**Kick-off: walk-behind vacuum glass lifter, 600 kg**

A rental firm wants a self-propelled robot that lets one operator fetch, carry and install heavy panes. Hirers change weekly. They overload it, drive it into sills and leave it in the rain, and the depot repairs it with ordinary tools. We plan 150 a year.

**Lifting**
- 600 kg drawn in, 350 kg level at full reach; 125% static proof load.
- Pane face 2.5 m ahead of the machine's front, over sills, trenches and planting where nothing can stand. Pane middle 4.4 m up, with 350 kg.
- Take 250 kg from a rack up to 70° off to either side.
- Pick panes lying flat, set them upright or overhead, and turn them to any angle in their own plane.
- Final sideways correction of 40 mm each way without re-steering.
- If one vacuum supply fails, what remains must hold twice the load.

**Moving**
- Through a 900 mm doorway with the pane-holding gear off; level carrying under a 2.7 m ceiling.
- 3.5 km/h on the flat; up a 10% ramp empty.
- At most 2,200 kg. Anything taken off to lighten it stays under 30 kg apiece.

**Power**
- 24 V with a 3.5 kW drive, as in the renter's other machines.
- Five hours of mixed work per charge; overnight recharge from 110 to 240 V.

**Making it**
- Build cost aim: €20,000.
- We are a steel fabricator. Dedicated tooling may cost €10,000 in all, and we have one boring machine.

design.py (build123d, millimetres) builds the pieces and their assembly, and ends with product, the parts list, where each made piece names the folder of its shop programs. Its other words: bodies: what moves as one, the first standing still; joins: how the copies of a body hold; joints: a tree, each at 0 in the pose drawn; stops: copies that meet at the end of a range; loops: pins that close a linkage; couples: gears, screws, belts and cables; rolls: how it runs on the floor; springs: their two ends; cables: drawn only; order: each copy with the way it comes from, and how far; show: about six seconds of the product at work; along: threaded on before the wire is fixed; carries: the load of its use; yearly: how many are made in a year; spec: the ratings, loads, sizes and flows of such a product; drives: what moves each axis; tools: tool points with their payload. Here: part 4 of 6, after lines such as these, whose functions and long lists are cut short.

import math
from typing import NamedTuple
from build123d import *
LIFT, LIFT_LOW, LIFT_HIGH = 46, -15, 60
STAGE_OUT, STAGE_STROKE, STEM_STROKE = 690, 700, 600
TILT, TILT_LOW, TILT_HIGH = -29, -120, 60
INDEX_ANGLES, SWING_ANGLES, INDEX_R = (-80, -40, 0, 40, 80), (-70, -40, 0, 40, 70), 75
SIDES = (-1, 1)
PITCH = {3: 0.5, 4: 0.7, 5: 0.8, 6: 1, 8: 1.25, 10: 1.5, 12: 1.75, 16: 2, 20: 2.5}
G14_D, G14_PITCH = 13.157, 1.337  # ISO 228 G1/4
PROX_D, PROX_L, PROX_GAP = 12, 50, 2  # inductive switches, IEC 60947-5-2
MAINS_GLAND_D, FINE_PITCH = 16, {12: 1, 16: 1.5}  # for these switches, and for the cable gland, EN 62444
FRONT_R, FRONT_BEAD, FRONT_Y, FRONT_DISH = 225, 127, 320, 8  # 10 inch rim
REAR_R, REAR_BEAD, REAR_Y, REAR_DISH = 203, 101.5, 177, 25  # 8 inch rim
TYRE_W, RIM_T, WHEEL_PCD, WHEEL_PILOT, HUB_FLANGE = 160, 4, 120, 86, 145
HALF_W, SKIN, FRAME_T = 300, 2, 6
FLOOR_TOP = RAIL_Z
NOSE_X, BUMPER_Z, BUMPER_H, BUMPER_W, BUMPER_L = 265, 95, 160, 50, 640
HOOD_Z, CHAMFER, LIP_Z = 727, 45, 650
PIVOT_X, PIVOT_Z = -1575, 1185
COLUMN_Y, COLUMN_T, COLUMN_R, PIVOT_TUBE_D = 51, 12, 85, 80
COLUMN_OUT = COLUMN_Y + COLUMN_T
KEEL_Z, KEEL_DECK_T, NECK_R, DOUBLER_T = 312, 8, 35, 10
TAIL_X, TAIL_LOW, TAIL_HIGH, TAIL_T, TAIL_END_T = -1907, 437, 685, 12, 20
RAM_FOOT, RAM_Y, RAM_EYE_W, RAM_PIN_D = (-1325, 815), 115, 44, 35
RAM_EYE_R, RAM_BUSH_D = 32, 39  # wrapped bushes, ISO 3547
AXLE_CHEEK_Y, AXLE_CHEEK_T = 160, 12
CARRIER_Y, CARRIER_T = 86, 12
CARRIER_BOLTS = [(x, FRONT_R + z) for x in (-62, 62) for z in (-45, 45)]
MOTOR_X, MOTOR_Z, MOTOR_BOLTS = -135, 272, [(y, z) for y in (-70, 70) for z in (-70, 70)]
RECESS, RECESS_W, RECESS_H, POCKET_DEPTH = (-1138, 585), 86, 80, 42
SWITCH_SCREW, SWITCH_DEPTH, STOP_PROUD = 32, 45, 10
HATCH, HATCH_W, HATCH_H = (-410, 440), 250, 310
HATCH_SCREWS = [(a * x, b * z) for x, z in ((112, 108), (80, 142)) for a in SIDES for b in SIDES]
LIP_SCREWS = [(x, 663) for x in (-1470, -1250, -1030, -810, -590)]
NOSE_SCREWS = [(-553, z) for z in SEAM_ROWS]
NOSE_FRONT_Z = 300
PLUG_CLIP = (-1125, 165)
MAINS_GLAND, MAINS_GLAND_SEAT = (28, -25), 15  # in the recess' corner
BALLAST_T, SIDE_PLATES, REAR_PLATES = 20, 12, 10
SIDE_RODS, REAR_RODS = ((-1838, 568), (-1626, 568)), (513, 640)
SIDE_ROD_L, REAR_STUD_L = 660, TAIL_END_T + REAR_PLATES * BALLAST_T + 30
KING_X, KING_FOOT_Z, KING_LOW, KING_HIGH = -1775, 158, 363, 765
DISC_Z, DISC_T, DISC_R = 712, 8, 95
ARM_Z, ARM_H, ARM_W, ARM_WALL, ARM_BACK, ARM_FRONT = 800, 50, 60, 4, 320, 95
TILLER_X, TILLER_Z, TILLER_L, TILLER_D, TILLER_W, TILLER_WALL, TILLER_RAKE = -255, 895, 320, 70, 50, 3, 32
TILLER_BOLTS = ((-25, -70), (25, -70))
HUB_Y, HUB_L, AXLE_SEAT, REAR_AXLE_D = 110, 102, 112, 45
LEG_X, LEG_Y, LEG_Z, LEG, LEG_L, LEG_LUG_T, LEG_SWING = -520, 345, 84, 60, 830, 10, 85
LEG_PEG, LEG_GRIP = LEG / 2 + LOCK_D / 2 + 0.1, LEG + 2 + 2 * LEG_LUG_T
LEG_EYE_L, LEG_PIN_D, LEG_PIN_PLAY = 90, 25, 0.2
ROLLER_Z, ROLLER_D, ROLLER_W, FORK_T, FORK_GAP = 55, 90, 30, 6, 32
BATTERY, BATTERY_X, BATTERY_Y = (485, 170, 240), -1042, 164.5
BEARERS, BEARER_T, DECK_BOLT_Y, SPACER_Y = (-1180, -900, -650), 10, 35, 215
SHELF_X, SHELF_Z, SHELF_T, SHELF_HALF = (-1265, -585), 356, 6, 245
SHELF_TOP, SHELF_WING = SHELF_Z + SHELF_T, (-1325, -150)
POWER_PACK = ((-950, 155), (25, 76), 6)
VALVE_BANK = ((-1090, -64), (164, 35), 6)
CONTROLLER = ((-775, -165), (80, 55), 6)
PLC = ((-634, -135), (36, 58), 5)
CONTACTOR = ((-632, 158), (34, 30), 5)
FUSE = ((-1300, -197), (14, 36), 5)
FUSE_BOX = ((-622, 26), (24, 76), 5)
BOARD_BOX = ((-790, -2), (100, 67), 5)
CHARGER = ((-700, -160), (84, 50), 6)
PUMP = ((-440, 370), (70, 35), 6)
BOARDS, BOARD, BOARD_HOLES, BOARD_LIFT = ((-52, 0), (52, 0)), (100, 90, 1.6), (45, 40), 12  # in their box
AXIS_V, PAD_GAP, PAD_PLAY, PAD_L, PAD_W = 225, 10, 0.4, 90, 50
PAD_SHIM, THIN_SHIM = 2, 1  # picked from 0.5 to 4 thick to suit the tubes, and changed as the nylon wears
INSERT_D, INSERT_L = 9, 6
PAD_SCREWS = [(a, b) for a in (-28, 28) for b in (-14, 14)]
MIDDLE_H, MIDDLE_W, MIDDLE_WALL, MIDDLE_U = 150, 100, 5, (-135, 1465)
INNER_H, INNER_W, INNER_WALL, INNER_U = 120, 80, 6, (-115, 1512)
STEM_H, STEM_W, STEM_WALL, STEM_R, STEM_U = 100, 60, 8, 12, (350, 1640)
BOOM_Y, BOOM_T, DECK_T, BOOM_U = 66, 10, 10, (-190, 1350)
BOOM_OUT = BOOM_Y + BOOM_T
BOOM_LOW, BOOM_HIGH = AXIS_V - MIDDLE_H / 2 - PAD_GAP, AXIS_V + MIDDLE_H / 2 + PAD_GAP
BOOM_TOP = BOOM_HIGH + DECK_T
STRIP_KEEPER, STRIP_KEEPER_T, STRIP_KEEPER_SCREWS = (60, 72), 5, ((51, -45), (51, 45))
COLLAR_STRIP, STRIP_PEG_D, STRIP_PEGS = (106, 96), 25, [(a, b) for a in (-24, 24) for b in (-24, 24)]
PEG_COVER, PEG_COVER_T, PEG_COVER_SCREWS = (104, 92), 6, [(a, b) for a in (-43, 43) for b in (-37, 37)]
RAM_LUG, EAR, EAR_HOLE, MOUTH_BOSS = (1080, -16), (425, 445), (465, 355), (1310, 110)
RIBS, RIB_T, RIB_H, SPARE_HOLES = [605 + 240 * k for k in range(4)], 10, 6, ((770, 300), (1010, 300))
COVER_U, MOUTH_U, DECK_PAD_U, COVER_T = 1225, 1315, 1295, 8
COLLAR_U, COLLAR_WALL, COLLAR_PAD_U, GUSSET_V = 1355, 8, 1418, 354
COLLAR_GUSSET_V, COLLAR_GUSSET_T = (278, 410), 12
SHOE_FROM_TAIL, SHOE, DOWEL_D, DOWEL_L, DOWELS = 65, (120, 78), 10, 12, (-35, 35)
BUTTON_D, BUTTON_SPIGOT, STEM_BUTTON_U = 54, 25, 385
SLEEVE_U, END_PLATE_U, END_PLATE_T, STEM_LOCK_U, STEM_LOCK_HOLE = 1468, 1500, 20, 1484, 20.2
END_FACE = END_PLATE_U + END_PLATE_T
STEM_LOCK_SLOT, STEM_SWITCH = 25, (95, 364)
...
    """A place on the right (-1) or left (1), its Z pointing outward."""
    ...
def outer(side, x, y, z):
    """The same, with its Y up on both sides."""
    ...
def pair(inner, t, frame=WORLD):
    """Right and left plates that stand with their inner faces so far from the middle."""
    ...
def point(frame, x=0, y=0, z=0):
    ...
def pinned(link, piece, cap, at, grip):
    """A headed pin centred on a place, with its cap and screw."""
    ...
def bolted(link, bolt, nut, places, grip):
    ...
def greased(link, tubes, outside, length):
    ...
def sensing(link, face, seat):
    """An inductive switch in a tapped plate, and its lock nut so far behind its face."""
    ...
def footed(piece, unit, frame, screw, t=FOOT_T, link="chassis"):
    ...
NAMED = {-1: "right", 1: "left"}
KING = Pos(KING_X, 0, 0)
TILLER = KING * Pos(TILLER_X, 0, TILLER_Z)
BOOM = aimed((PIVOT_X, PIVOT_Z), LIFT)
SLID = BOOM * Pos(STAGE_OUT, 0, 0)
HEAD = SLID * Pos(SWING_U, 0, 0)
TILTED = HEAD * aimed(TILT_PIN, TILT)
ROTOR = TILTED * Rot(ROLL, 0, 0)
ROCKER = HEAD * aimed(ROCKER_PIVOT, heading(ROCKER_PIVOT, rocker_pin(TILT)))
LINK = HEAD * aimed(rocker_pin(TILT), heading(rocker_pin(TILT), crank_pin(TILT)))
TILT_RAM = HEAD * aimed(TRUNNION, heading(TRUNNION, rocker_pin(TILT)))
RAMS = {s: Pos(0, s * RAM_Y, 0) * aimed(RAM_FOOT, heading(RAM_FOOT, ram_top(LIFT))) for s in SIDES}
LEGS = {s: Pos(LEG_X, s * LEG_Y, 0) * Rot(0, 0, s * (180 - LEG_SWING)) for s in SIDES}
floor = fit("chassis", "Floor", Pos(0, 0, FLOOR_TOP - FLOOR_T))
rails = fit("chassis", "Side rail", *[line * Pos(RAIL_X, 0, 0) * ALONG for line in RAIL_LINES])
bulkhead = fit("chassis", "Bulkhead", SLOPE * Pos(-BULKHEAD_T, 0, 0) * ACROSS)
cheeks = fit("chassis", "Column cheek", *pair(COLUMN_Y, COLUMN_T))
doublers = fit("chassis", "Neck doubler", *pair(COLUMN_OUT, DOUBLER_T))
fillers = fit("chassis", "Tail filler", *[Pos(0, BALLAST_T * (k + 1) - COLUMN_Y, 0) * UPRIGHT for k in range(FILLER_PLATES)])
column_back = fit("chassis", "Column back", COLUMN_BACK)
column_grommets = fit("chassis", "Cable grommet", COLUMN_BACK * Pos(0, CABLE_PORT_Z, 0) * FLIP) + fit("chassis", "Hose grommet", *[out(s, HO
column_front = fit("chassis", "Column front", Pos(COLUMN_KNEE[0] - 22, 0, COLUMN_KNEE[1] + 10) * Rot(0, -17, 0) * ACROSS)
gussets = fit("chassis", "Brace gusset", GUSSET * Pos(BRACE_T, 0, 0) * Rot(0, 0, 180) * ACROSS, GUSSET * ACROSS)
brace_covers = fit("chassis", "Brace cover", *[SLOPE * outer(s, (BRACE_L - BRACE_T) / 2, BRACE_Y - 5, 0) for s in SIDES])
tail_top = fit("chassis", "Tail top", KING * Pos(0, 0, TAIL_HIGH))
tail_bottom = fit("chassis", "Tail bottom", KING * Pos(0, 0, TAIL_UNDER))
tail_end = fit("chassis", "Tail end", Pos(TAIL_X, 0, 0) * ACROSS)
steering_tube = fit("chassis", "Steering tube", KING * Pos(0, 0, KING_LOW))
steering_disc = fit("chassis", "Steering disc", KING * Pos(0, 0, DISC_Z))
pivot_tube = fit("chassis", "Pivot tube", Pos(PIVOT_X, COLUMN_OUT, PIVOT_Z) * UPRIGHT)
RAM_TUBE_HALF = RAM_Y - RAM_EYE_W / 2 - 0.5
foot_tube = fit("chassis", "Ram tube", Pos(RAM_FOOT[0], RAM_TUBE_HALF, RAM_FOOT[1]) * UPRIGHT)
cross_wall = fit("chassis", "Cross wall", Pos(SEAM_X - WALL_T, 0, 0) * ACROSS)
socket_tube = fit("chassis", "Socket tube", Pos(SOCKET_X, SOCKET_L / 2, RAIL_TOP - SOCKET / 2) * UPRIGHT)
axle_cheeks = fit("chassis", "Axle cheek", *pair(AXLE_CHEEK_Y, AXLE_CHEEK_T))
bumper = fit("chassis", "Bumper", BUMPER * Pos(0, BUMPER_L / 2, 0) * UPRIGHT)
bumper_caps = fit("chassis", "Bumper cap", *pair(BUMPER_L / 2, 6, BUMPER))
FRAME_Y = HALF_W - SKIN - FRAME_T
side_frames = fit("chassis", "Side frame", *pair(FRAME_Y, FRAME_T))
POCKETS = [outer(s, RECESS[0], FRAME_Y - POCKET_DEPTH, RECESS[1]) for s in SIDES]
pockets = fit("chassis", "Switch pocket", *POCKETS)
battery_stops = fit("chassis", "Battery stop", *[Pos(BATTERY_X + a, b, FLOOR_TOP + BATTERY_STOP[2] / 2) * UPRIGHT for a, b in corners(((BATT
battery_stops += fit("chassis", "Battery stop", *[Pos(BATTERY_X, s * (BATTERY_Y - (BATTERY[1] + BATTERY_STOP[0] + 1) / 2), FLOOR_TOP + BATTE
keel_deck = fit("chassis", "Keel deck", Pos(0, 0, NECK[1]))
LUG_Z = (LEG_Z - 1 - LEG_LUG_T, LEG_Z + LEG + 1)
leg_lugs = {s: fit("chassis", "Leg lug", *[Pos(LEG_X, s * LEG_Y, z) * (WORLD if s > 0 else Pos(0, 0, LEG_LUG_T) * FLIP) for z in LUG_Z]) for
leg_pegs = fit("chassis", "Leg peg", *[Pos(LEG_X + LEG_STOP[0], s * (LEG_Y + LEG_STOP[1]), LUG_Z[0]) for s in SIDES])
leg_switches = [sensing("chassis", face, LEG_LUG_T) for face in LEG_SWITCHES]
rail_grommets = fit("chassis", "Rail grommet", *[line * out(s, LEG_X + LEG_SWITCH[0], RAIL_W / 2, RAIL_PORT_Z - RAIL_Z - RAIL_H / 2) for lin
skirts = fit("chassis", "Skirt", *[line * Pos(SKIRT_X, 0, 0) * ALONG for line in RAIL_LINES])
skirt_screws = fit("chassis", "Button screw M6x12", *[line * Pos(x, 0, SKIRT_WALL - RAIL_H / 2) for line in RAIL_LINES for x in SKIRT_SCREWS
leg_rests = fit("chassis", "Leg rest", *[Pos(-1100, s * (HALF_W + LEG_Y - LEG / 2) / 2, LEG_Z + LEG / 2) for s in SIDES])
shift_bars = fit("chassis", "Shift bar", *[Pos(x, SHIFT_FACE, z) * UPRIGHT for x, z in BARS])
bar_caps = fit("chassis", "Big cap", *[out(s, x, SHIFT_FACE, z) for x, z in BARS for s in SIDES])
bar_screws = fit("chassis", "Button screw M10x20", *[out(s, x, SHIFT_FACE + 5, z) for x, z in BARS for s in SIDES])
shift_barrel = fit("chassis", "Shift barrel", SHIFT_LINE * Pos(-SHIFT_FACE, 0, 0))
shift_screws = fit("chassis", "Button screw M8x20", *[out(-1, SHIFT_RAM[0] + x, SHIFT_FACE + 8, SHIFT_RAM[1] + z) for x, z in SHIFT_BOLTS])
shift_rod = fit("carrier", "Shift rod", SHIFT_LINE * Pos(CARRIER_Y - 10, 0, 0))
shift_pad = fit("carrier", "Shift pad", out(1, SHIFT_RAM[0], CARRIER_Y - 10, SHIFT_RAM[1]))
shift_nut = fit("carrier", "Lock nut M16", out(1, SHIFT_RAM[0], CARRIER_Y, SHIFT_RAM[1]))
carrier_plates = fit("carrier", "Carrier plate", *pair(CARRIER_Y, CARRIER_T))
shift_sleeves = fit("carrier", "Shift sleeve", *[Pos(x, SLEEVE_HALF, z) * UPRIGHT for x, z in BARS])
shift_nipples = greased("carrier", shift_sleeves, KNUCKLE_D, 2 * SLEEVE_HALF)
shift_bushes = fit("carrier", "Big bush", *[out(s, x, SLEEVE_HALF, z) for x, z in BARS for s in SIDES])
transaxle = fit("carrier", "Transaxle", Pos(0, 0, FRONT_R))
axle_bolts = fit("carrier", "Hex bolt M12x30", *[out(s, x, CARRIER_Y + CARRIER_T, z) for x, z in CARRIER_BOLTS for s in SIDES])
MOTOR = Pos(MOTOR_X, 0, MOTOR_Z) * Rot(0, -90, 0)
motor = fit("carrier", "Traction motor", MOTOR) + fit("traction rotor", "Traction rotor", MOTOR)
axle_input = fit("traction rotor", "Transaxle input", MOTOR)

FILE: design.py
motor_screws = fit("carrier", "Socket screw M8x30", *[MOTOR * Pos(*spot, 12) for spot in MOTOR_BOLTS])


def wheel(link, kind, side, x, y, z, dish):
    middle = out(side, x, y, z)
    bolts = [middle * Pos(*polar(WHEEL_PCD / 2, 72 * k), dish + RIM_T) for k in range(5)]
    return fit(link, f"{kind} rim", middle) + fit(link, f"{kind} tyre", middle), fit(link, "Hex bolt M12x16", *bolts)


half_shafts = [fit(f"{NAMED[s]} front wheel", "Half shaft", out(s, 0, 0, FRONT_R))[0] for s in SIDES]
front_wheels = [wheel(f"{NAMED[s]} front wheel", "Front", s, 0, FRONT_Y, FRONT_R, FRONT_DISH) for s in SIDES]

# ---------------------------------------------------------------- steering and tiller
KING_SEATS = KING * Pos(0, 0, KING_LOW), KING * Pos(0, 0, KING_HIGH) * FLIP
king_cups = fit("chassis", "Kingpin cup", *KING_SEATS)
king_seal = fit("chassis", "Kingpin seal", KING * Pos(0, 0, KING_LOW - 6.5))
king_cones = fit("steering", "Kingpin cone", *KING_SEATS)
kingpin = fit("steering", "Kingpin", KING)
king_nut = fit("steering", "Kingpin nut", KING * Pos(0, 0, KING_HIGH))
rear_axle = fit("steering", "Rear axle", KING * Pos(0, 0, REAR_R) * UPRIGHT)
steering_arm = fit("steering", "Steering arm", KING * Pos(-ARM_BACK, 0, ARM_Z + ARM_H / 2) * ALONG)
arm_hub = fit("steering", "Arm hub", KING * Pos(0, 0, ARM_Z + ARM_H / 2) * ALONG)
lock_rest = fit("steering", "Lock rest", KING * outer(1, INDEX_R, ARM_W / 2, 0))
steering_cap = fit("steering", "Steering cap", KING * Pos(0, 0, KING_HIGH + 2))
steering_peg = fit("steering", "Steering peg", KING * Pos(-INDEX_R, 0, DISC_Z))
lock_guide = fit("steering", "Lock guide", KING * Pos(INDEX_R, 0, POST_FOOT))
arm_bolt = bolted("steering", "Hex bolt M12x80", "Lock nut M12", [KING * out(-1, 0, 0, ARM_Z + ARM_H / 2)], ARM_W)
steering_lock = fit("steering lock", "Steering lock", KING * Pos(INDEX_R, 0, TAIL_HIGH + TAIL_T))
tiller_cheeks = fit("steering", "Tiller cheek", *pair(ARM_W / 2, 6, TILLER))
cheek_bolts = bolted("steering", "Hex bolt M10x90", "Lock nut M10", [TILLER * out(-1, x, 0, z) for x, z in TILLER_BOLTS], ARM_W + 12)
tiller_stops = bolted("steering", "Hex bolt M10x90", "Lock nut M10", [TILLER * out(-1, x, 0, z) for x, z in TILLER_STOPS], ARM_W + 12)
stop_sleeves = fit("steering", "Stop sleeve", *[TILLER * Pos(x, ARM_W / 2, z) * UPRIGHT for x, z in TILLER_STOPS])
tiller_bolt = bolted("steering", "Hex bolt M12x90", "Lock nut M12", [TILLER * out(-1, 0, 0, 0)], ARM_W + 12)
friction_washers = fit("steering", "Friction washer", *[TILLER * out(s, 0, TILLER_W / 2, 0) for s in SIDES])
tiller = fit("tiller", "Tiller", TILLER * Pos(0, 0, -TILLER_HEEL))
tiller_sleeve = fit("tiller", "Tiller sleeve", TILLER * Pos(0, TILLER_W / 2, 0) * UPRIGHT)
tiller_grommet = fit("tiller", "Tiller grommet", TILLER * Pos(TILLER_D / 2, 0, TILLER_PORT_Z) * ALONG)
TILLER_TOP = TILLER * Pos(0, 0, TILLER_L)
tiller_head = fit("tiller", "Tiller head", TILLER_TOP) + fit("tiller", "Belly button", TILLER_TOP * RAKED)
tiller_head += fit("tiller", "Throttle", *[TILLER_TOP * RAKED * outer(s, 8, 51, 232) for s in SIDES])
tiller_screws = fit("tiller", "Button screw M8x16", *[TILLER_TOP * out(-1, 0, TILLER_W / 2, -below) for below in TILLER_SCREWS])


def rear_hub(side):
    link, at = f"{NAMED[side]} rear wheel", lambda y: out(side, KING_X, y, REAR_R)
    seats = at(AXLE_SEAT), at(AXLE_SEAT + 68)
    return dict(hub=fit(link, "Rear hub", at(HUB_Y)), outers=fit(link, "Wheel bearing outer", *seats), inners=fit("steering", "Wheel bearing inner", *seats),
                spacer=fit("steering", "Hub spacer", at(AXLE_SEAT + 17)), washer=fit("steering", "Axle washer", at(AXLE_SEAT + 85)), nut=fit("steering", "Lock nut M20", at(AXLE_SEAT + 90)),
                cap=fit(link, "Hub cap", at(HUB_Y + HUB_L)), wheel=wheel(link, "Rear", side, KING_X, REAR_Y, REAR_R, REAR_DISH))


rear_hubs = {s: rear_hub(s) for s in SIDES}


# ---------------------------------------------------------------- stabilizers and ballast
def stabilizer(side):
    link, frame = f"{NAMED[side]} leg", LEGS[side]
    fork = frame * Pos(LEG_L + FORK_T + FORK_GAP / 2, 0, 0)
    root = frame * Pos(-LEG / 2, 0, LEG_Z + LEG / 2) * ALONG
    return dict(eye=fit(link, "Leg eye", root), leg=fit(link, "Leg", root * Pos(0, 0, LEG_EYE_L)),
                cheeks=fit(link, "Roller cheek", *[frame * Pos(LEG_L + x, 0, 0) * ACROSS for x in (0, FORK_T + FORK_GAP)]),
                roof=fit(link, "Roller roof", fork * Pos(0, 0, LEG_Z + LEG + 2)),
                roller=fit(f"{NAMED[side]} roller", "Roller", fork * Pos(-ROLLER_W / 2, 0, ROLLER_Z) * ALONG),
                sleeve=fit(link, "Roller sleeve", fork * Pos(-FORK_GAP / 2, 0, ROLLER_Z) * ALONG),
                axle=bolted(link, "Hex bolt M12x60", "Lock nut M12", [fork * Pos(0, 0, ROLLER_Z) * ALONG], FORK_GAP + 2 * FORK_T),
                pivot=pinned("chassis", "Leg pin", "Small cap", frame * Pos(0, 0, LEG_Z + LEG / 2 - 0.25), LEG_GRIP + 0.5),
                lock=fit(f"{link} lock", "Leg lock", Pos(LEG_X + LEG_LOCK[0], side * (LEG_Y + LEG_LOCK[1]), LUG_Z[1] + LEG_LUG_T)))


legs = {s: stabilizer(s) for s in SIDES}
STACK_Y, STACK_X = COLUMN_OUT + SIDE_PLATES * BALLAST_T, TAIL_X - REAR_PLATES * BALLAST_T
side_weights = [fit("chassis", "Side weight", *pair(COLUMN_OUT + k * BALLAST_T, BALLAST_T)) for k in range(SIDE_PLATES)]
rear_weights = [fit("chassis", "Rear weight", Pos(TAIL_X - (k + 1) * BALLAST_T, 0, 0) * ACROSS) for k in range(REAR_PLATES)]
side_rods = fit("chassis", "Side rod", *[out(-1, x, SIDE_ROD_L / 2, z) for x, z in SIDE_RODS])
STACK_ENDS = [out(s, x, STACK_Y, z) for x, z in SIDE_RODS for s in SIDES] + [Pos(STACK_X, 0, z) * Rot(0, -90, 0) for z in REAR_RODS]
stack_washers = fit("chassis", "Washer M16", *STACK_ENDS)
stack_nuts = fit("chassis", "Lock nut M16", *[p * Pos(0, 0, 3) for p in STACK_ENDS])
rear_studs = fit("chassis", "Rear stud", *[Pos(TAIL_X + TAIL_END_T - REAR_STUD_L, 0, z) * Rot(0, -90, 0) for z in REAR_RODS])

# ---------------------------------------------------------------- under the hood
batteries = fit("chassis", "Battery", *[Pos(BATTERY_X, s * BATTERY_Y, FLOOR_TOP) for s in SIDES])
POST_TOP = FLOOR_TOP + BATTERY[2] + POST_H
battery_plugs = fit("chassis", "Battery plug", *[Pos(BATTERY_X + x, y, POST_TOP) for y, x in corners((BATTERY_Y, POST_X))])
charger = footed("Charger", CHARGER, Pos(*CHARGER[0], FLOOR_TOP), "Button screw M6x12")
bearers = fit("chassis", "Shelf bearer", *[Pos(x, 0, KEEL_Z) for x in BEARERS])
battery_pads = fit("chassis", "Battery pad", *[Pos(x, s * BATTERY_Y, KEEL_Z) for s in SIDES for x in BEARERS[:2]])
bearer_screws = fit("chassis", "Button screw M8x18", *[Pos(x, s * DECK_BOLT_Y, KEEL_Z + BEARER_T) for x in BEARERS for s in SIDES])
shelf_spacers = fit("chassis", "Shelf spacer", *[Pos(x, s * SPACER_Y, KEEL_Z + BEARER_T) for x in BEARERS for s in SIDES])
shelf = fit("chassis", "Shelf", Pos(0, 0, SHELF_Z))
shelf_screws = fit("chassis", "Button screw M8x50", *[Pos(x, s * SPACER_Y, SHELF_TOP) for x in BEARERS for s in SIDES])
PACK = Pos(*POWER_PACK[0], SHELF_TOP)
power_pack = footed("Pump block", POWER_PACK, PACK, "Button screw M6x12")
power_pack[0].extend(fit("chassis", "Pump motor", PACK) + fit("chassis", "Oil tank", PACK))
shelf_units = [footed(piece, unit, Pos(*unit[0], SHELF_TOP), f"Button screw M{unit[2]}x12")
               for piece, unit in (("Valve bank", VALVE_BANK), ("Traction controller", CONTROLLER), ("Logic controller", PLC), ("Contactor", CONTACTOR), ("Main fuse", FUSE), ("Fuse box", FUSE_BOX),
                                   ("Board box", BOARD_BOX))]
STUDS = [Pos(CONTACTOR[0][0] + s * STUD_X, CONTACTOR[0][1], SHELF_TOP + STUD_TOP) for s in SIDES]
feed_fuses = fit("chassis", "Control fuse", STUDS[0]) + fit("chassis", "Valve fuse", STUDS[1])
stud_screws = fit("chassis", "Button screw M8x16", *[p * Pos(0, 0, TAP_BAR) for p in STUDS])
CASE = Pos(*BOARD_BOX[0], SHELF_TOP)
boards = fit("chassis", "Driver board", *[CASE * Pos(*middle, BOARD_LIFT) for middle in BOARDS])
board_screws = fit("chassis", "Button screw M3x8", *[CASE * Pos(*spot, BOARD_LIFT + BOARD[2]) for spot in BOARD_SCREWS])
box_lid = fit("chassis", "Box lid", CASE * Pos(0, 0, BOX_H))
lid_screws = fit("chassis", "Button screw M5x12", *[CASE * Pos(*spot, BOX_H + LID_T) for spot in LID_SCREWS])
pumps = [footed("Vacuum pump", PUMP, out(s, PUMP[0][0], SHIFT_FACE, PUMP[0][1]), "Button screw M6x12", 3) for s in SIDES]
pump_switches = fit("chassis", "Pump switch", *[where(unit[0]) * Pos(*PUMP_PORT) * ALONG * Rot(0, 0, 90) for unit, _ in pumps])
switches = fit("chassis", "Isolator", POCKETS[0]) + fit("chassis", "Stop button", POCKETS[1])
switch_screws = fit("chassis", "Button screw M5x12", *[p * Pos(s * SWITCH_SCREW, 0, 2) for p in POCKETS for s in SIDES])
REMOTE = outer(1, -1618, COLUMN_OUT, 850)
remote = fit("chassis", "Remote", REMOTE)
PLUG = Pos(PLUG_CLIP[0], -HALF_W - PLUG_OUT, PLUG_CLIP[1])
plug_clip = fit("chassis", "Plug clip", PLUG * Pos(0, PLUG_OUT, 0) * Rot(0, 0, 180))
plug_screw = fit("chassis", "Button screw M5x12", out(-1, PLUG_CLIP[0], HALF_W + 2, PLUG_CLIP[1]))
mains_plug = fit("chassis", "Mains plug", PLUG)
GLAND = out(-1, RECESS[0] + MAINS_GLAND[0], FRAME_Y + FRAME_T, RECESS[1] + MAINS_GLAND[1])
mains_gland = fit("chassis", "Mains gland", GLAND)

# ---------------------------------------------------------------- hood
hood_top = fit("chassis", "Hood top", Pos(0, 0, HOOD_Z - SKIN))
nose_top = fit("chassis", "Nose top", WORLD)
nose_panels = fit("chassis", "Nose panel", *pair(HALF_W - SKIN, SKIN))
nose_front = fit("chassis", "Nose front", Pos(NOSE_X, 0, 0) * ACROSS)
panels = fit("chassis", "Right panel", outer(-1, 0, HALF_W - SKIN, 0)) + fit("chassis", "Left panel", outer(1, 0, HALF_W - SKIN, 0))
hatches = fit("chassis", "Hatch", *[outer(s, HATCH[0], HALF_W, HATCH[1]) for s in SIDES])
hood_screws = fit("chassis", "Hood screw", *[out(s, x, HALF_W, z) for x, z in PANEL_SCREWS + LIP_SCREWS + NOSE_SCREWS for s in SIDES],
                  *[out(s, HATCH[0] + x, HALF_W + SKIN, HATCH[1] + z) for x, z in HATCH_SCREWS for s in SIDES],
                  *[Pos(NOSE_X + SKIN, s * (AXLE_CHEEK_Y + AXLE_CHEEK_T / 2), NOSE_FRONT_Z) * ALONG for s in SIDES])

# ---------------------------------------------------------------- outer boom and lift
pivot_bushes = fit("chassis", "Pivot bush", *[out(s, PIVOT_X, COLUMN_OUT, PIVOT_Z) for s in SIDES])
pivot_nipple = greased("chassis", pivot_tube, PIVOT_TUBE_D, 2 * COLUMN_OUT)
boom_plates = fit("boom", "Boom plate", *pair(BOOM_Y, BOOM_T, BOOM))
boom_top = fit("boom", "Boom top", BOOM * Pos(0, 0, BOOM_HIGH))
boom_bottom = fit("boom", "Boom bottom", BOOM * Pos(0, 0, BOOM_LOW - DECK_T))
boom_end = fit("boom", "Boom end", BOOM * Pos(BOOM_U[0] + 8, 0, 0) * ACROSS)
anchor_plate = fit("boom", "Anchor plate", BOOM * Pos(ANCHOR_U, 0, 0) * ACROSS)
boom_ribs = fit("boom", "Boom rib", *[BOOM * Pos(u, 0, BOOM_TOP + RIB_H / 2) * UPRIGHT for u in RIBS])
mouth_bosses = fit("boom", "Mouth boss", *[BOOM * out(s, MOUTH_BOSS[0], BOOM_OUT, MOUTH_BOSS[1]) for s in SIDES])
lifting_bar = fit("boom", "Lifting bar", BOOM * Pos(EAR[0], BOOM_OUT + 2, EAR[1]) * UPRIGHT)
lug_tube = fit("boom", "Ram tube", BOOM * Pos(RAM_LUG[0], RAM_TUBE_HALF, RAM_LUG[1]) * UPRIGHT)
bosses = fit("boom", "Pivot boss", *[BOOM * out(s, 0, BOOM_Y, 0) for s in SIDES])
BOSS_FACE = BOOM_OUT + BOSS_PROUD
pivot_pin = fit("boom", "Pivot pin", BOOM * Pos(0, BOSS_FACE, 0) * UPRIGHT)
keepers = fit("boom", "Keeper", *[BOOM * out(s, 0, BOSS_FACE, 0) for s in SIDES])
keeper_screws = fit("boom", "Button screw M10x20", *[BOOM * out(s, 0, BOSS_FACE + KEEPER_T, 0) for s in SIDES])
keeper_screws += fit("boom", "Button screw M8x20", *[BOOM * out(s, k * KEEPER_SCREW, BOSS_FACE + KEEPER_T, 0) for s in SIDES for k in SIDES])
lift_barrels = {s: fit(f"{NAMED[s]} barrel", "Lift barrel", RAMS[s]) + fit(f"{NAMED[s]} barrel", "Lift valve", RAMS[s] * Pos(330, 0, VALVE_SEAT)) for s in SIDES}
lift_rods = {s: fit(f"{NAMED[s]} rod", "Lift rod", RAMS[s] * Pos(ram_length(LIFT), 0, 0)) for s in SIDES}
LIFT_EYES = {s: [(f"{NAMED[s]} barrel", RAMS[s]), (f"{NAMED[s]} rod", where(lift_rods[s][0]))] for s in SIDES}
lift_bushes = {s: [fit(link, "Lift bush", at)[0] for link, at in LIFT_EYES[s]] for s in SIDES}
lift_nipples = [fit(link, "Grease nipple", at * FLIP * Pos(0, 0, RAM_EYE_R))[0] for s in SIDES for link, at in LIFT_EYES[s]]
foot_pin = pinned("chassis", "Ram pin", "Big cap", out(-1, RAM_FOOT[0], 0, RAM_FOOT[1]), RAM_GRIP)
lug_pin = pinned("boom", "Ram pin", "Big cap", BOOM * out(-1, RAM_LUG[0], 0, RAM_LUG[1]), RAM_GRIP)


def round_section(frame, u, h, w):
    """Places on the top, bottom, right and left of a section, Z outward and X along the boom."""
    return [frame * Pos(u, 0, AXIS_V) * Rot(turn, 0, 0) * Pos(0, 0, size / 2) for turn, size in ((0, h), (180, h), (90, w), (-90, w))]


PAD_INSERTS, PAD_SHIMS = {}, {}


def pads(link, piece, places, screw, wall):
    """Nylon pads on their shims, and the screws that hold them."""
    seats = [p * Pos(0, 0, -PAD_SHIM) for p in places]
    blocks = fit(link, piece, *seats)
    for pad, p in zip(blocks, seats):
        PAD_INSERTS[pad], PAD_SHIMS[pad] = fit(link, "Pad insert", *[p * Pos(*s) for s in PAD_SCREWS]), fit(link, "Pad shim", p)
    return blocks, fit(link, screw, *[p * Pos(*s, wall) for p in places for s in PAD_SCREWS])


BOX = BOOM_HIGH - BOOM_LOW, 2 * BOOM_Y
deck_pads = pads("boom", "Wear pad", [p * Rot(0, 0, 90) for p in round_section(BOOM, DECK_PAD_U, *BOX)[:2]], "Button screw M8x18", DECK_T)
cover_pads = pads("boom", "Side pad", round_section(BOOM, COVER_U, *BOX)[2:], "Hex bolt M8x25", BOOM_T + COVER_T)
mouth_pads = pads("boom", "Side pad", [p * Rot(0, 0, 90) for p in round_section(BOOM, MOUTH_U, *BOX)[2:]], "Button screw M8x18", BOOM_T)
pad_covers = fit("boom", "Pad cover", *[BOOM * out(s, COVER_U, BOOM_OUT, AXIS_V) for s in SIDES])
trays = [fit("boom", piece, BOOM * outer(s, TRAY_MIDDLE, BOOM_OUT, TRAY_V))[0] for s, piece in zip(SIDES, ("Hose tray", "Chain tray"))]
tray_screws = fit("boom", "Button screw M6x10", *[BOOM * out(s, TRAY_MIDDLE + u, BOOM_OUT + 2, TRAY_SCREW_V) for u in TRAY_SCREWS for s in SIDES],
                  BOOM * out(1, CHAIN_TRAY_SCREW[0], BOOM_OUT + 2, CHAIN_TRAY_SCREW[1]))
BELLY = BOOM * Pos(0, 0, BOOM_LOW - DECK_T) * FLIP
boom_sensor = footed("Boom sensor", BOOM_SENSOR, BELLY * Pos(*BOOM_SENSOR[0]), "Button screw M5x12", link="boom")
filters = fit("boom", "Vacuum filter", *[BELLY * Pos(FILTER_U, -s * FILTER_Y) for s in SIDES])
filter_screws = fit("boom", "Button screw M6x12", *[where(unit) * Pos(0, s * FILTER_SCREW, 4) for unit in filters for s in SIDES])
tanks = fit("boom", "Vacuum tank", *[BOOM * out(s, TANK[0], BOOM_OUT, TANK[1]) for s in SIDES])
tank_screws = fit("boom", "Socket screw M8x16", *[BOOM * out(s, TANK[0] + k * TANK_SCREW, BOOM_OUT + 6, TANK[1]) for s in SIDES for k in SIDES])
TRAY_Y, CHAIN_BLOCK_Y = BOOM_OUT + TRAY_W / 2, BOOM_OUT + CHAIN_BLOCK_OUT
hose_blocks = fit("boom", "Hose block", BOOM * Pos(HOSE_BLOCK_U, -TRAY_Y, TRAY_V + 2)) + fit("boom", "Chain block", BOOM * Pos(CHAIN_BLOCK_U, CHAIN_BLOCK_Y, TRAY_V + 2))
block_screws = fit("boom", "Button screw M6x12", *[where(unit) * Pos(0, s * HOSE_BLOCK_SCREW, -2) * FLIP for unit in hose_blocks for s in SIDES])
hose_clamps = fit("boom", "Hose clamp", *[BOOM * outer(s, u, BOOM_OUT, v) for u, v in HOSE_CLAMPS for s in SIDES])
clamp_screws = fit("boom", "Button screw M6x10", *[BOOM * out(s, u, BOOM_OUT + 2, v + 30) for u, v in HOSE_CLAMPS for s in SIDES])
GALLERIES = [BOOM * Pos(u, 0, BOOM_TOP) for u in MANIFOLDS]
manifolds = fit("boom", "Vacuum manifold", *GALLERIES)
manifold_washers = fit("boom", "Washer M6", *[p * Pos(MANIFOLD_SCREW_U, s * MANIFOLD_SCREW, MANIFOLD) for p in GALLERIES for s in SIDES])
manifold_screws = fit("boom", "Socket screw M6x40", *[where(seat) * Pos(0, 0, WASHERS[6][2]) for seat in manifold_washers])
port_fittings = fit("boom", "Vacuum gauge", *[p * Pos(GALLERY_U, GAUGE_Y, MANIFOLD) for p in GALLERIES])
port_fittings += fit("boom", "Vacuum switch", *[p * Pos(GALLERY_U, SWITCH_Y, MANIFOLD) for p in GALLERIES])
port_fittings += fit("boom", "Quick coupling", *[p * out(-1, GALLERY_U, MANIFOLD_L / 2, GALLERY_V) for p in GALLERIES])
port_fittings += fit("boom", "Hose elbow", *[p * out(1, GALLERY_U, MANIFOLD_L / 2, GALLERY_V) for p in GALLERIES])
SUPPLIES = [p * Pos(GALLERY_U, SUPPLY_Y, MANIFOLD) * Rot(0, 0, 10) for p in GALLERIES]
supply_elbows = fit("boom", "Hose elbow", *SUPPLIES)
console_posts = fit("boom", "Console post", *[BOOM * Pos(*spot, BOOM_TOP) for spot in CONSOLE_POSTS])
console = fit("boom", "Console", BOOM * Pos(0, 0, CONSOLE_V))
console_screws = fit("boom", "Socket screw M6x130", *[BOOM * Pos(*spot, CONSOLE_V + 2) for spot in CONSOLE_POSTS])
alarm = fit("boom", "Alarm", BOOM * Pos(*ALARM, BOOM_TOP))


# ---------------------------------------------------------------- telescope
def lengthwise(u):
    return SLID * Pos(u, 0, AXIS_V) * ALONG


def tail_bearings(link, tail, h, w, button):
    """Dowels and buttons, shoes, and the shims under both."""
    places = round_section(SLID, tail + SHOE_FROM_TAIL, h, w)
    return dict(dowels=fit(link, "Dowel", *[p * Pos(u, 0, -5) for p in places[:2] for u in DOWELS]), shims=fit(link, "Shoe shim", *places[:2]) + fit(link, "Button shim", *places[2:]),
                shoes=fit(link, "Tail shoe", *[p * Pos(0, 0, PAD_SHIM) for p in places[:2]]), buttons=fit(link, button, *[p * Pos(0, 0, THIN_SHIM) for p in places[2:]]))


middle = fit("middle", "Middle boom", lengthwise(MIDDLE_U[0]))
middle_tail = tail_bearings("middle", MIDDLE_U[0], MIDDLE_H, MIDDLE_W, "Wear button")
collar = fit("middle", "Middle collar", *pair(MIDDLE_W / 2, COLLAR_WALL, SLID * Pos(COLLAR_MIDDLE, 0, AXIS_V)))
middle_straps = fit("middle", "Middle strap", *round_section(SLID, COLLAR_MIDDLE, MIDDLE_H, MIDDLE_W)[:2])
barrel_bracket = fit("middle", "Barrel bracket", SLID * Pos(COLLAR_U, 0, 0) * ACROSS)
collar_gussets = fit("middle", "Collar gusset", *pair(COLLAR_Y, COLLAR_GUSSET_T, SLID))
MIDDLE_BORE = MIDDLE_H - 2 * MIDDLE_WALL, MIDDLE_W - 2 * MIDDLE_WALL
collar_pads = pads("middle", "Wear pad", round_section(SLID, COLLAR_PAD_U, *MIDDLE_BORE)[:2], "Button screw M8x20", MIDDLE_WALL + COLLAR_WALL)
collar_strips, strip_shims = [fit("middle", piece, *[p * Pos(0, 0, -THIN_SHIM) for p in round_section(SLID, COLLAR_MIDDLE, *MIDDLE_BORE)[2:]]) for piece in ("Collar strip", "Strip shim")]
COLLAR_SIDES = [SLID * out(s, COLLAR_MIDDLE, COLLAR_Y, AXIS_V) for s in SIDES]
strip_pegs = fit("middle", "Strip peg", *[p * Pos(*spot) for p in COLLAR_SIDES for spot in STRIP_PEGS])
peg_covers = fit("middle", "Peg cover", *COLLAR_SIDES)
cover_screws = fit("middle", "Button screw M6x12", *[p * Pos(*spot, PEG_COVER_T) for p in COLLAR_SIDES for spot in PEG_COVER_SCREWS])
# Each stage's cylinder is pinned at both ends, so the boom's bending and play put no side load on its rod.
BARREL_PIN = SLID * Pos(BARREL_PIN_U, 0, RAM_V)
barrel_lugs = fit("middle", "Barrel lug", *pair(BARREL_LUG_Y, BARREL_LUG_T, BARREL_PIN), BARREL_PIN * Pos(0, BARREL_LUG_T / 2, 0) * UPRIGHT)
barrel_pins = [fit("middle", piece, BARREL_PIN * out(s, 0, BRACKET_HALF, 0))[0] for s, piece in zip(SIDES, ("Barrel pin", "Barrel stub"))]
barrel_screws = fit("middle", "Button screw M6x16", *[where(pin) * Pos(*spot, PIN_FLANGE_T) for pin in barrel_pins for spot in TRUNNION_SCREWS])


def stage_cylinder(name, side, holder, eye_at):
    """Barrel with valve, rod, and the lugs, pin and screw at the rod's eye; the rod points back (-1) or forward (1)."""
    turn = Rot(0, 0, 90 - 90 * side)
    line, lugs = BARREL_PIN * Pos(0, side * STAGE_Y, 0) * turn, eye_at * Rot(0, 90 + 90 * side, 0)
    pin = lugs * UPRIGHT * Rot(0, 0, ROD_KEEPER_ANGLE) * (WORLD if side > 0 else FLIP) * Pos(0, 0, ROD_GRIP / 2)
    valve = SLID * Pos(STAGE_VALVES[side > 0], side * STAGE_Y, RAM_V + VALVE_SEAT)
    return dict(line=line, eye=eye_at, barrel=fit(f"{name} barrel", f"{name.title()} stage barrel", line) + fit(f"{name} barrel", f"{name.title()} stage valve", valve),
                rod=fit(f"{name} rod", f"{name.title()} stage rod", eye_at * turn), lugs=fit(holder, "Rod lug", *pair(ROD_EYE_W / 2 + LUG_PLAY, ROD_LUG_T, lugs)),
                pin=fit(holder, "Rod pin", pin), screw=fit(holder, "Button screw M6x16", pin * Pos(ROD_KEEPER_R, 0, 5)))


first_ram = stage_cylinder("first", -1, "boom", BOOM * Pos(ROD_PINS_U[0], -STAGE_Y, RAM_V))
second_ram = stage_cylinder("second", 1, "inner", SLID * Pos(ROD_PINS_U[1], STAGE_Y, RAM_V))
LEAD = lengthwise(INNER_U[0])
inner = fit("inner", "Inner boom", LEAD)
inner_tail = tail_bearings("inner", INNER_U[0], INNER_H, INNER_W, "Thin button")
inner_collar = fit("inner", "Inner collar", *pair(INNER_W / 2, COLLAR_WALL, SLID))
inner_straps = fit("inner", "Inner strap", *round_section(SLID, STEM_LOCK_U, INNER_H, INNER_W)[:2])
end_plate = fit("inner", "End plate", SLID * Pos(END_PLATE_U, 0, 0) * ACROSS)
screw_plate = fit("inner", "Screw plate", LEAD * Pos(0, 0, -LEAD_PLATE_T))
INNER_MOUTH = round_section(SLID, INNER_U[1], INNER_H - 2 * INNER_WALL, INNER_W - 2 * INNER_WALL)
stem_strips = fit("inner", "Stem strip", *INNER_MOUTH[:2]) + fit("inner", "Stem side strip", *INNER_MOUTH[2:])
strip_keepers = fit("inner", "Strip keeper", *[SLID * Pos(END_FACE, 0, AXIS_V) * turn * ACROSS for turn in (FLIP, WORLD)])
strip_screws = fit("inner", "Button screw M6x12", *[where(half) * Pos(*spot, STRIP_KEEPER_T) for half in strip_keepers for spot in STRIP_KEEPER_SCREWS])
screw_bearing, screw_spindle = fit("inner", "Screw bearing", LEAD), fit("hand screw", "Screw spindle", LEAD)
bearing_screws = fit("inner", "Button screw M8x20", *[LEAD * Pos(*spot, -LEAD_PLATE_T) * FLIP for spot in LEAD_SCREWS])
stem_lock = fit("stem lock", "Stem lock", SLID * out(1, STEM_LOCK_U, INNER_W / 2 + COLLAR_WALL, AXIS_V))
stem = fit("stem", "Stem", lengthwise(STEM_U[0]))
stem_buttons = fit("stem", "Thin button", *round_section(SLID, STEM_BUTTON_U, STEM_H, STEM_W))
nut_plate, screw_nut = [fit("stem", piece, LEAD * Pos(0, 0, LEAD_NUT_Z)) for piece in ("Nut plate", "Screw nut")]
nut_screws = fit("stem", "Button screw M8x20", *[LEAD * Pos(*spot, LEAD_NUT_Z - LEAD_FLANGE_T) * FLIP for spot in LEAD_SCREWS])
chain_arm = fit("stem", "Chain arm", SLID * Pos(CHAIN_ARM_U, 0, 0) * ACROSS)
chain = fit("stem", "Drag chain", SLID * Pos(0, CHAIN_Y, 0))
chain_screws = fit("stem", "Button screw M6x16", *[SLID * Pos(CHAIN_END_U + 6, y, v) * ALONG for y, v in CHAIN_SCREWS])
stem_switch = sensing("stem", SLID * Pos(END_FACE + PROX_GAP, *STEM_SWITCH) * ALONG, CHAIN_END_U - END_FACE - PROX_GAP)
nose_plates = fit("stem", "Nose plate", *pair(STEM_W / 2, NOSE_T, SLID))

# ---------------------------------------------------------------- swing bracket, head and tilt linkage
swing_plates = fit("stem", "Swing plate", *pair(SWING_PLATE_Y, NOSE_T, SLID))
stop_deck = fit("stem", "Stop deck", HEAD * Pos(0, 0, SWING_DECKS[0]))
index_deck = fit("stem", "Index deck", HEAD * Pos(0, 0, SWING_DECKS[1]))
SWING = HEAD * Pos(0, 0, SWING_V)
swing_tube = fit("stem", "Knuckle tube", SWING * Pos(0, 0, -KNUCKLE_L / 2) * Rot(0, 0, 90))
swing_nipple = greased("stem", swing_tube, KNUCKLE_D, KNUCKLE_L)
swing_switch = sensing("stem", SWING * Pos(*SWING_SWITCH, PROX_GAP - FORK_HALF), SWING_DECKS[0] + STOP_DECK_T - SWING_V + FORK_HALF - PROX_GAP)
swing_bushes = fit("stem", "Big bush", *[SWING * turn * Pos(0, 0, KNUCKLE_L / 2) for turn in (WORLD, FLIP)])
nose_pins = [pinned("stem", "Nose pin", "Small cap", SLID * out(-1, u, 0, v), NOSE_GRIP) for u, v in NOSE_PINS]
COUPLERS = SLID * outer(-1, HEAD_VALVE[0], SWING_PLATE_Y + NOSE_T, HEAD_VALVE[1])
head_valve = fit("stem", "Coupling block", COUPLERS)
valve_screws = fit("stem", "Socket screw M6x50", *[COUPLERS * Pos(*c, COUPLER_H) for c in corners(HEAD_VALVE_SCREWS)])
head_cheeks = fit("head", "Head cheek", *pair(HEAD_Y, HEAD_T, HEAD))
upper_tongue = fit("head", "Upper tongue", SWING * Pos(0, 0, FORK_HALF))

lower_tongue = fit("head", "Lower tongue", SWING * Pos(0, 0, -FORK_OUT))
lock_tongues = fit("head", "Lock tongue", *[HEAD * Pos(0, 0, v) for v in LOCK_TONGUES])
head_web = fit("head", "Head web", SWING * Pos(HEAD_BACK - 4, 0, 0) * ACROSS)
tilt_tube = fit("head", "Knuckle tube", HEAD * Pos(TILT_PIN[0], KNUCKLE_L / 2, TILT_PIN[1]) * UPRIGHT)
tilt_nipple = greased("head", tilt_tube, KNUCKLE_D, KNUCKLE_L)
tilt_bushes = fit("head", "Big bush", *[HEAD * out(s, TILT_PIN[0], KNUCKLE_L / 2, TILT_PIN[1]) for s in SIDES])
swing_pin = pinned("head", "Swing pin", "Big cap", SWING * Pos(0, 0, -0.25), SWING_GRIP)
swing_keeper = fit("head", "Button screw M8x18", where(swing_pin[0][0]) * Pos(*SWING_KEEPER, 5))
swing_stop = pinned("head", "Stop pin", "Small cap", HEAD * Pos(INDEX_R, 0, LOCK_TONGUES[1] + TONGUE_T - STOP_GRIP / 2), STOP_GRIP)
swing_lock = fit("swing lock", "Swing lock", SWING * Pos(INDEX_R, 0, FORK_OUT))
switch_plate = fit("head", "Switch plate", SWING * Pos(PIN_SWITCH_X + PIN_SWITCH_PROUD, 0, FORK_OUT) * ACROSS)
lock_switch = sensing("head", SWING * Pos(PIN_SWITCH_X, 0, FORK_OUT + PIN_SWITCH_H) * ALONG, PIN_SWITCH_PROUD + NOSE_T)
TRUNNIONS = [HEAD * out(s, TRUNNION[0], HEAD_Y + HEAD_T, TRUNNION[1]) for s in SIDES]
trunnion_pins = fit("head", "Trunnion pin", *TRUNNIONS)
trunnion_screws = fit("head", "Button screw M6x16", *[p * Pos(*spot, PIN_FLANGE_T) for p in TRUNNIONS for spot in TRUNNION_SCREWS])
trunnion_nipples = fit("head", "Grease nipple", *[p * Pos(0, 0, PIN_FLANGE_T) for p in TRUNNIONS])
rocker_pivot = pinned("head", "Rocker pin", "Small cap", ROCKER * UPRIGHT, ROCKER_GRIP)
tilt_barrel = fit("tilt barrel", "Tilt barrel", TILT_RAM) + fit("tilt barrel", "Tilt valve", TILT_RAM * Pos(-130, 0, VALVE_SEAT))
trunnion_bushes = fit("tilt barrel", "Trunnion bush", *[TILT_RAM * out(s, 0, HEAD_Y - 0.5, 0) for s in SIDES])
tilt_rod = fit("tilt rod", "Tilt rod", TILT_RAM * Pos(tilt_length(TILT), 0, 0))
eye_nipple = fit("tilt rod", "Grease nipple", where(tilt_rod[0]) * Pos(0, 0, LINK_EYE_R))
rocker_plates = fit("rocker", "Rocker plate", *pair(ROCKER_Y, ROCKER_T, ROCKER))
rocker_hub = fit("rocker", "Rocker hub", ROCKER * Pos(0, HEAD_Y - 0.5, 0) * UPRIGHT)
rocker_nipple = greased("rocker", rocker_hub, ROCKER_HUB_D, 2 * HEAD_Y - 1)
rocker_bushes = fit("rocker", "Small bush", *[ROCKER * out(s, 0, HEAD_Y - 0.5, 0) for s in SIDES])
eye_pin = pinned("rocker", "Eye pin", "Small cap", LINK * UPRIGHT, EYE_GRIP)
links = fit("link", "Tilt link", *pair(LINK_Y, LINK_T, LINK))
link_bushes = fit("link", "Small bush", *[LINK * out(s, x, LINK_Y + LINK_T, 0) * Rot(0, 0, 90 - 90 * end) for s in SIDES for end, x in LINK_ENDS.items()])
link_nipples = fit("link", "Grease nipple", *[where(bush) * Pos(LINK_EYE_R, 0, -LINK_T / 2) * ALONG for bush in link_bushes])
crank_pivot = pinned("bracket", "Crank pin", "Small cap", LINK * Pos(LINK_L, 0, 0) * UPRIGHT, CRANK_GRIP)
ears = fit("bracket", "Tilt ear", *pair(FORK_HALF, TONGUE_T, TILTED))
crank_lugs = fit("bracket", "Crank lug", *pair(TILT_EYE_W / 2 - CRANK_T, CRANK_T, TILTED))
tilt_base = fit("bracket", "Tilt base", TILTED * Pos(BASE_N, 0, 0) * ACROSS)
tilt_pivot = pinned("bracket", "Knuckle pin", "Big cap", TILTED * UPRIGHT, KNUCKLE_GRIP)

# ---------------------------------------------------------------- rotation and cup frame
DRIVE, RING = TILTED * Pos(BASE_N + BASE_T, 0, 0) * ACROSS, ROTOR * Pos(BASE_N + BASE_T, 0, 0) * ACROSS
slewing = fit("bracket", "Slewing drive", DRIVE) + fit("frame", "Slewing ring", RING)
slew_screws = fit("bracket", "Socket screw M10x30", *[DRIVE * Pos(*spot, -BASE_T) * FLIP for spot in SLEW_BOLTS])
swivel = fit("bracket", "Swivel body", DRIVE) + fit("frame", "Swivel spindle", RING)
swivel_screws = fit("bracket", "Button screw M6x20", *[DRIVE * Pos(*spot, -BASE_T - 8) * FLIP for spot in SWIVEL_SCREWS])
hub_plate = fit("frame", "Hub plate", RING * Pos(0, 0, SLEW_L))
ring_screws = fit("frame", "Socket screw M10x30", *[RING * Pos(*spot, SLEW_L + HUB_T) for spot in RING_BOLTS])
FRAME = ROTOR * Pos(FRAME_N, 0, 0)
ENDS = [FRAME, FRAME * FLIP]
spine_sleeve = fit("frame", "Spine sleeve", FRAME * Pos(0, 0, -SPINE_SLEEVE_L / 2))
spine_grommets = fit("frame", "Spine grommet", *[FRAME * Pos(SPINE_SLEEVE / 2, 0, s * SPINE_PORT_Z) * ALONG for s in SIDES])
stub_sockets = fit("frame", "Stub socket", *[FRAME * out(s, 0, SPINE_SLEEVE / 2, 0) for s in SIDES])
stub_arms = fit("frame", "Stub arm", *[FRAME * out(s, 0, SPINE_SLEEVE / 2 + 5, 0) for s in SIDES])
half_spines = fit("frame", "Half spine", *[end * Pos(0, 0, SPINE_ROOT) for end in ENDS])
tees = fit("frame", "Tee sleeve", *[end * out(1, 0, -TEE_L / 2, CUP_Z) for end in ENDS])
cross_arms = fit("frame", "Cross arm", *[end * out(1, 0, -CROSS_HALF, CUP_Z) for end in ENDS])
spine_bolts = bolted("frame", "Hex bolt M12x110", "Lock nut M12", [FRAME * out(-1, 0, 0, s * SPINE_BOLT) for s in SIDES], SPINE_SLEEVE)
arm_bolts = bolted("frame", "Hex bolt M10x80", "Lock nut M10", [FRAME * Pos(0, y, z) * Rot(0, -90, 0) for s in SIDES for y, z in ((s * STUB_BOLT, 0), (s * TEE_BOLT, s * CUP_Z))], CROSS_SLEEVE)
CUP_SPOTS = [(s, z) for z in (CUP_Z, 0, -CUP_Z) for s in SIDES]
tube_plugs = fit("frame", "Tube plug", *[FRAME * out(s, 0, CROSS_HALF, z) for s, z in CUP_SPOTS])
SLIDE_PLAY = (CROSS_SLEEVE - CROSS) / 2 - SLEEVE_WALL
sliders = fit("frame", "Cup slider", *[FRAME * out(s, -SLIDE_PLAY, CUP_Y - SLIDER_L / 2, z) for s, z in CUP_SPOTS])
knob_bosses = fit("frame", "Knob boss", *[FRAME * Pos(-CROSS_SLEEVE / 2 - SLIDE_PLAY, s * CUP_Y, z) * Rot(0, -90, 0) for s, z in CUP_SPOTS])
knobs = fit("frame", "Star knob", *[FRAME * Pos(CROSS / 2 - CROSS_WALL, s * CUP_Y, z) * Rot(0, -90, 0) for s, z in CUP_SPOTS])
STEMS = [FRAME * Pos(CROSS_SLEEVE / 2 - SLIDE_PLAY, s * CUP_Y, z) * ACROSS * Rot(0, 0, 90 + 90 * s) for s, z in CUP_SPOTS]
CUPS = [p * Pos(0, 0, CUP_HUB_STANDOFF + CUP_HUB_L) for p in STEMS]
cup_stems = fit("frame", "Cup stem", *STEMS)
cup_springs = fit("frame", "Cup spring", *[p * Pos(0, 0, SPRING_SEAT) for p in STEMS])
stem_caps = fit("frame", "Small cap", *[p * Pos(0, 0, CUP_HUB_STANDOFF + CUP_GUIDE) for p in STEMS])
stem_screws = fit("frame", "Button screw M10x20", *[p * Pos(0, 0, CUP_HUB_STANDOFF + CUP_GUIDE + 5) for p in STEMS])
CUP_LINKS = [f"cup {k + 1}" for k in range(len(CUPS))]


def on_cups(piece, *places):
    return [copy for link, cup in zip(CUP_LINKS, CUPS) for copy in fit(link, piece, *[cup * place for place in places])]


cup_hubs = on_cups("Cup hub", Pos(0, 0, -CUP_HUB_L))
cup_balls = on_cups("Cup ball", Pos(0, 0, -CUP_HUB_L))
cup_plates = on_cups("Cup plate", WORLD)
cup_seals = on_cups("Cup seal", WORLD)
cup_cocks = on_cups("Cup cock", Pos(CUP_PORT_R, 0, CUP_BOSS) * FLIP)
cup_screws = on_cups("Button screw M6x16", *[Pos(*polar(CUP_BOLT_R, 45 + 90 * k), -8) * FLIP for k in range(4)])
TOOL = point(CUPS[2], 0, 0, CUP_T + SEAL_FACE), point(CUPS[3], 0, 0, CUP_T + SEAL_FACE)
TOOL_POINT = [(a + b) / 2 for a, b in zip(*TOOL)]


# ================================================================ pieces
PURPLE, BLACK, PALE, GREY, ZINC = "#9a52c2 paint", "#1e1f24 paint", "#c6c6bc paint", "#b9bcb8 paint", "zinc steel"
S355, S235, ALLOY, SHEET = "structural steel S355", "mild steel S235", "alloy steel 42CrMo4", "steel DC01"
PIECES = {}


def made(material, finish, *names, **more):
    for name in names:
        PIECES[name] = {"folder": name.lower().replace(" ", "_"), "material": material, "finish": finish, **more}


def bought(name, sold_as, finish, grams, material="steel", threads=()):
    PIECES[name] = {"bought": sold_as, "finish": finish, "material": material, "grams": grams}
    if threads:
        PIECES[name]["threads"] = list(threads)


def thread(d, start, end, male=False, pitch=None):
    return {"male": male, "d": d, "pitch": pitch or PITCH[d], "from": list(start), "to": list(end)}


made(S355, PURPLE, "Floor", "Side rail", "Skirt", "Socket tube", "Bumper", "Bumper cap", "Column cheek", "Column back", "Column front", "Brace gusset", "Tail top", "Tail bottom", "Tail end",
     "Steering tube", "Steering disc", "Pivot tube", "Ram tube", "Cross wall", "Axle cheek", "Side frame", "Battery stop", "Keel deck", "Neck doubler", "Leg lug", "Leg peg", "Leg rest", "Leg", "Roller cheek", "Roller roof",
     "Steering arm", "Steering cap", "Steering peg", "Lock guide", "Boom plate", "Boom top", "Boom bottom", "Boom end", "Anchor plate", "Lifting bar", "Pivot boss", "Pad cover", "Middle collar",
     "Barrel bracket", "Inner collar", "End plate", "Stem", "Nose plate", "Swing plate", "Index deck", "Stop deck", "Knuckle tube", "Upper tongue", "Lower tongue", "Lock tongue", "Head web", "Head cheek",
     "Rocker plate", "Rocker hub", "Tilt link", "Tilt ear", "Crank lug", "Tilt base", "Hub plate", "Spine sleeve", "Stub socket",
     "Arm hub", "Lock rest", "Leg eye", "Boom rib", "Mouth boss", "Middle strap", "Inner strap", "Nut plate", "Chain arm", "Collar gusset", "Peg cover", "Barrel lug", "Rod lug", "Switch plate")
made(S235, PURPLE, "Bulkhead", "Brace cover", "Tail filler")
made(SHEET, PURPLE, "Switch pocket", "Hood top", "Nose top", "Nose panel", "Nose front", "Right panel", "Left panel", "Hatch")
made(S235, GREY, "Side weight", "Rear weight")
made(S355, BLACK, "Carrier plate", "Shift pad", "Shift sleeve", "Kingpin", "Rear axle", "Tiller cheek", "Tiller", "Tiller sleeve")
made(S355, GREY, "Rear hub")
made(S355, "black zinc steel", "Cup slider", "Knob boss", "Cup stem")
made(SHEET, BLACK, "Console")
made(S355, PALE, "Middle boom", "Inner boom", "Screw plate")
made(S355, ZINC, "Stop sleeve", "Shelf", "Shelf bearer", "Shelf spacer", "Hub spacer", "Roller sleeve", "Axle washer", "Big cap", "Small cap", "Keeper", "Console post", "Steering lock", "Strip keeper")
made(ALLOY, ZINC, "Pivot pin", "Ram pin", "Nose pin", "Knuckle pin", "Rocker pin", "Eye pin", "Crank pin", "Trunnion pin", "Leg lock", "Swing lock", "Leg pin", "Swing pin", "Stop pin",
     "Barrel pin", "Barrel stub", "Rod pin")
made(ALLOY, "chrome", "Shift bar")
made("phosphor bronze", "bronze", "Big bush", "Pivot bush", "Small bush")
made("PA6", "white plastic", "Wear pad", "Side pad", "Collar strip", "Strip peg", "Stem strip", "Stem side strip", "Tail shoe", "Wear button", "Thin button", "Roller", "Friction washer")
made("stainless steel 304", "stainless steel", "Hose tray", "Chain tray", "Pad shim", "Strip shim", "Shoe shim", "Button shim", "Cup spring")
made("aluminium 6061-T6", "aluminium", "Vacuum manifold", "Cup plate", "Half spine", "Tee sleeve", "Cross arm", "Stub arm")
made("aluminium 6061-T6", "black anodised aluminium", "Cup hub")
made("rubber EPDM", "black rubber", "Cup seal")
made("FR4", "green", "Driver board")
PIECES["Kingpin"]["threads"] = [thread(45, (0, 0, KING_HIGH - 1), (0, 0, KING_HIGH + 14), True, 1.5)]

# Screws are 8.8 or better. Those in tapped holes go in with medium thread locker; bolts across a tube work as pins, and their lock nuts are only snug.
STANDARDS = {"Button screw": "ISO7380", "Socket screw": "ISO4762", "Hex bolt": "ISO4017", "Lock nut": "ISO7040", "Washer": "ISO7089"}
PIECES |= {name: {"bought": f"{standard} {name.split()[-1]}"} for name in LAYOUT for kind, standard in STANDARDS.items() if name.startswith(kind)}
PIECES |= {"Hood screw": {"bought": "ISO7380 M6x12", "finish": "zinc steel"}, "Dowel": {"bought": f"ISO2338 {DOWEL_D}x{DOWEL_L}"}, "Pad insert": {"bought": f"INSERT M8x{INSERT_L}"},
           "Side rod": {"bought": f"ROD M16x{SIDE_ROD_L}"}, "Rear stud": {"bought": f"ROD M16x{REAR_STUD_L}"},
           "Switch nut": {"bought": f"ISO4035 M{PROX_D}x{FINE_PITCH[PROX_D]}"}, "Mains gland": {"bought": f"GLAND M{MAINS_GLAND_D}"}}

# With 600 kg overhead and tilted right back, each rear wheel carries 830 kg.
FRONT_WHEEL, REAR_WHEEL = "solid rubber industrial wheel 180/60-10, load index 129, 1850 kg", "foam-filled industrial wheel 16x6-8, 16 PR, load index 113, 1150 kg"
AXLE, SLEW, SWIVEL = "transaxle gearbox 50:1 with differential, 2500 kg", "worm slewing drive 7 in 73:1 with orbital oil motor", "two-passage vacuum swivel"
LIFT_RAM, TILT_CYLINDER = f"hydraulic cylinder 63/35 x {RAM_STROKE:.0f} with bronze-bushed eyes, holding valve and pressure sensor", f"hydraulic trunnion cylinder 70/35 x {TILT_STROKE:.0f} with holding valve and stroke sensor"
STAGE_RAMS = [f"hydraulic cylinder {STAGE_BORE}/{STAGE_ROD} x {STAGE_STROKE} with {mount} and maintenance-free ball end, holding and port relief valves" for mount in ("base pivot", "front trunnion")]
SHIFT_CYLINDER = "hydraulic flange cylinder 40/25 x 100"
TRACTION = "traction motor 24 V 3.5 kW 2400 rpm with spring brake and speed sensor"

OIL_PACK, CONTROL_HEAD = "hydraulic power pack 24 V 2 kW, 6 l/min, relief at 16 MPa, 6 litre tank, hand pump", "tiller control head 24 V with throttle, belly switch and horn"
LEAD_SCREW = f"lead screw Tr{LEAD_D}x{LEAD_PITCH} with flange nut, thrust bearing and stop collars"
PORT = [thread(G14_D, (0, 0, 0), (0, 0, -PORT_DEPTH), True, G14_PITCH)]
bought("Front tyre", FRONT_WHEEL, "black rubber", 19000, "rubber")
bought("Front rim", FRONT_WHEEL, GREY, 4500)
bought("Rear tyre", REAR_WHEEL, "black rubber", 13500, "rubber")
bought("Rear rim", REAR_WHEEL, GREY, 4200)
bought("Wheel bearing inner", "ball bearing 6207-2RS", "steel", 110)
bought("Wheel bearing outer", "ball bearing 6207-2RS", "steel", 180)
bought("Kingpin cone", "tapered roller bearing 32010", "steel", 250)
bought("Kingpin cup", "tapered roller bearing 32010", "steel", 120)
bought("Kingpin seal", "shaft seal 70x80x5", "black rubber", 12, "rubber NBR")
bought("Kingpin nut", "self-locking bearing nut KMK9", "steel", 150, threads=[thread(45, (0, 0, 0), (0, 0, 13), pitch=1.5)])
bought("Grease nipple", "grease nipple DIN 71412 A M6", ZINC, 3, threads=[thread(6, (0, 0, 0), (0, 0, -NIPPLE_THREAD), True)])
bought("Stem lock", "ball lock pin 20x100", "stainless steel", 420, "stainless steel")
bought("Hub cap", "rubber-coated end cap 72", "grey rubber", 30, "rubber NBR")
bought("Tiller grommet", "grommet 18", "black rubber", 2, "rubber EPDM")
bought("Rail grommet", "grommet 10", "black rubber", 1, "rubber EPDM")
bought("Cable grommet", "two-way cable entry grommet 40 with cord grip", "black rubber", 12, "rubber EPDM")
bought("Hose grommet", "grommet 70", "black rubber", 20, "rubber EPDM")
bought("Spine grommet", "grommet 25", "black rubber", 3, "rubber EPDM")
bought("Transaxle", AXLE, "#3a3d42 paint", 34000, "cast iron",
       [thread(12, (x, s * CARRIER_Y, z - FRONT_R), (x, s * (CARRIER_Y - 24), z - FRONT_R)) for x, z in CARRIER_BOLTS for s in SIDES]
       + [thread(8, (MOTOR_X, y, MOTOR_Z - FRONT_R + z), (MOTOR_X + 20, y, MOTOR_Z - FRONT_R + z)) for y, z in MOTOR_BOLTS])
bought("Half shaft", AXLE, ZINC, 4200,
       threads=[thread(12, (*polar(WHEEL_PCD / 2, 72 * k), FRONT_Y + FRONT_DISH), (*polar(WHEEL_PCD / 2, 72 * k), FRONT_Y + FRONT_DISH - 12)) for k in range(5)])
bought("Transaxle input", AXLE, "steel", 600)
bought("Traction motor", TRACTION, BLACK, 17000)
bought("Traction rotor", TRACTION, "steel", 9000)
EYE_THREAD = [thread(6, (0, 0, -RAM_EYE_R), (0, 0, -RAM_BUSH_D / 2))]
bought("Lift barrel", LIFT_RAM, BLACK, 11500, threads=EYE_THREAD)
bought("Lift valve", LIFT_RAM, "blackened steel", 1200)
bought("Lift rod", LIFT_RAM, "chrome", 6500, threads=EYE_THREAD)
bought("Lift bush", LIFT_RAM, "bronze", 90, "phosphor bronze")
bought("First stage barrel", STAGE_RAMS[0], BLACK, 9800)
bought("First stage valve", STAGE_RAMS[0], ZINC, 1200)
bought("First stage rod", STAGE_RAMS[0], "chrome", 6000)
bought("Second stage barrel", STAGE_RAMS[1], BLACK, 10000)
bought("Second stage valve", STAGE_RAMS[1], ZINC, 1200)
bought("Second stage rod", STAGE_RAMS[1], "chrome", 6700)
bought("Screw spindle", LEAD_SCREW, "steel", 3300)
bought("Screw nut", LEAD_SCREW, "bronze", 380, "bronze")
bought("Screw bearing", LEAD_SCREW, "blackened steel", 380, threads=[thread(8, (*spot, 0), (*spot, LEAD_FLANGE_T)) for spot in LEAD_SCREWS])
bought("Cup ball", "spherical plain bearing GE 25, maintenance-free", "steel", 110)
bought("Tilt barrel", TILT_CYLINDER, "#2a3036 paint", 10600)
bought("Tilt valve", TILT_CYLINDER, ZINC, 1200)
bought("Trunnion bush", TILT_CYLINDER, "bronze", 38, "phosphor bronze")
bought("Tilt rod", TILT_CYLINDER, "chrome", 5300, threads=[thread(6, (0, 0, LINK_EYE_R), (0, 0, PIN_D / 2))])
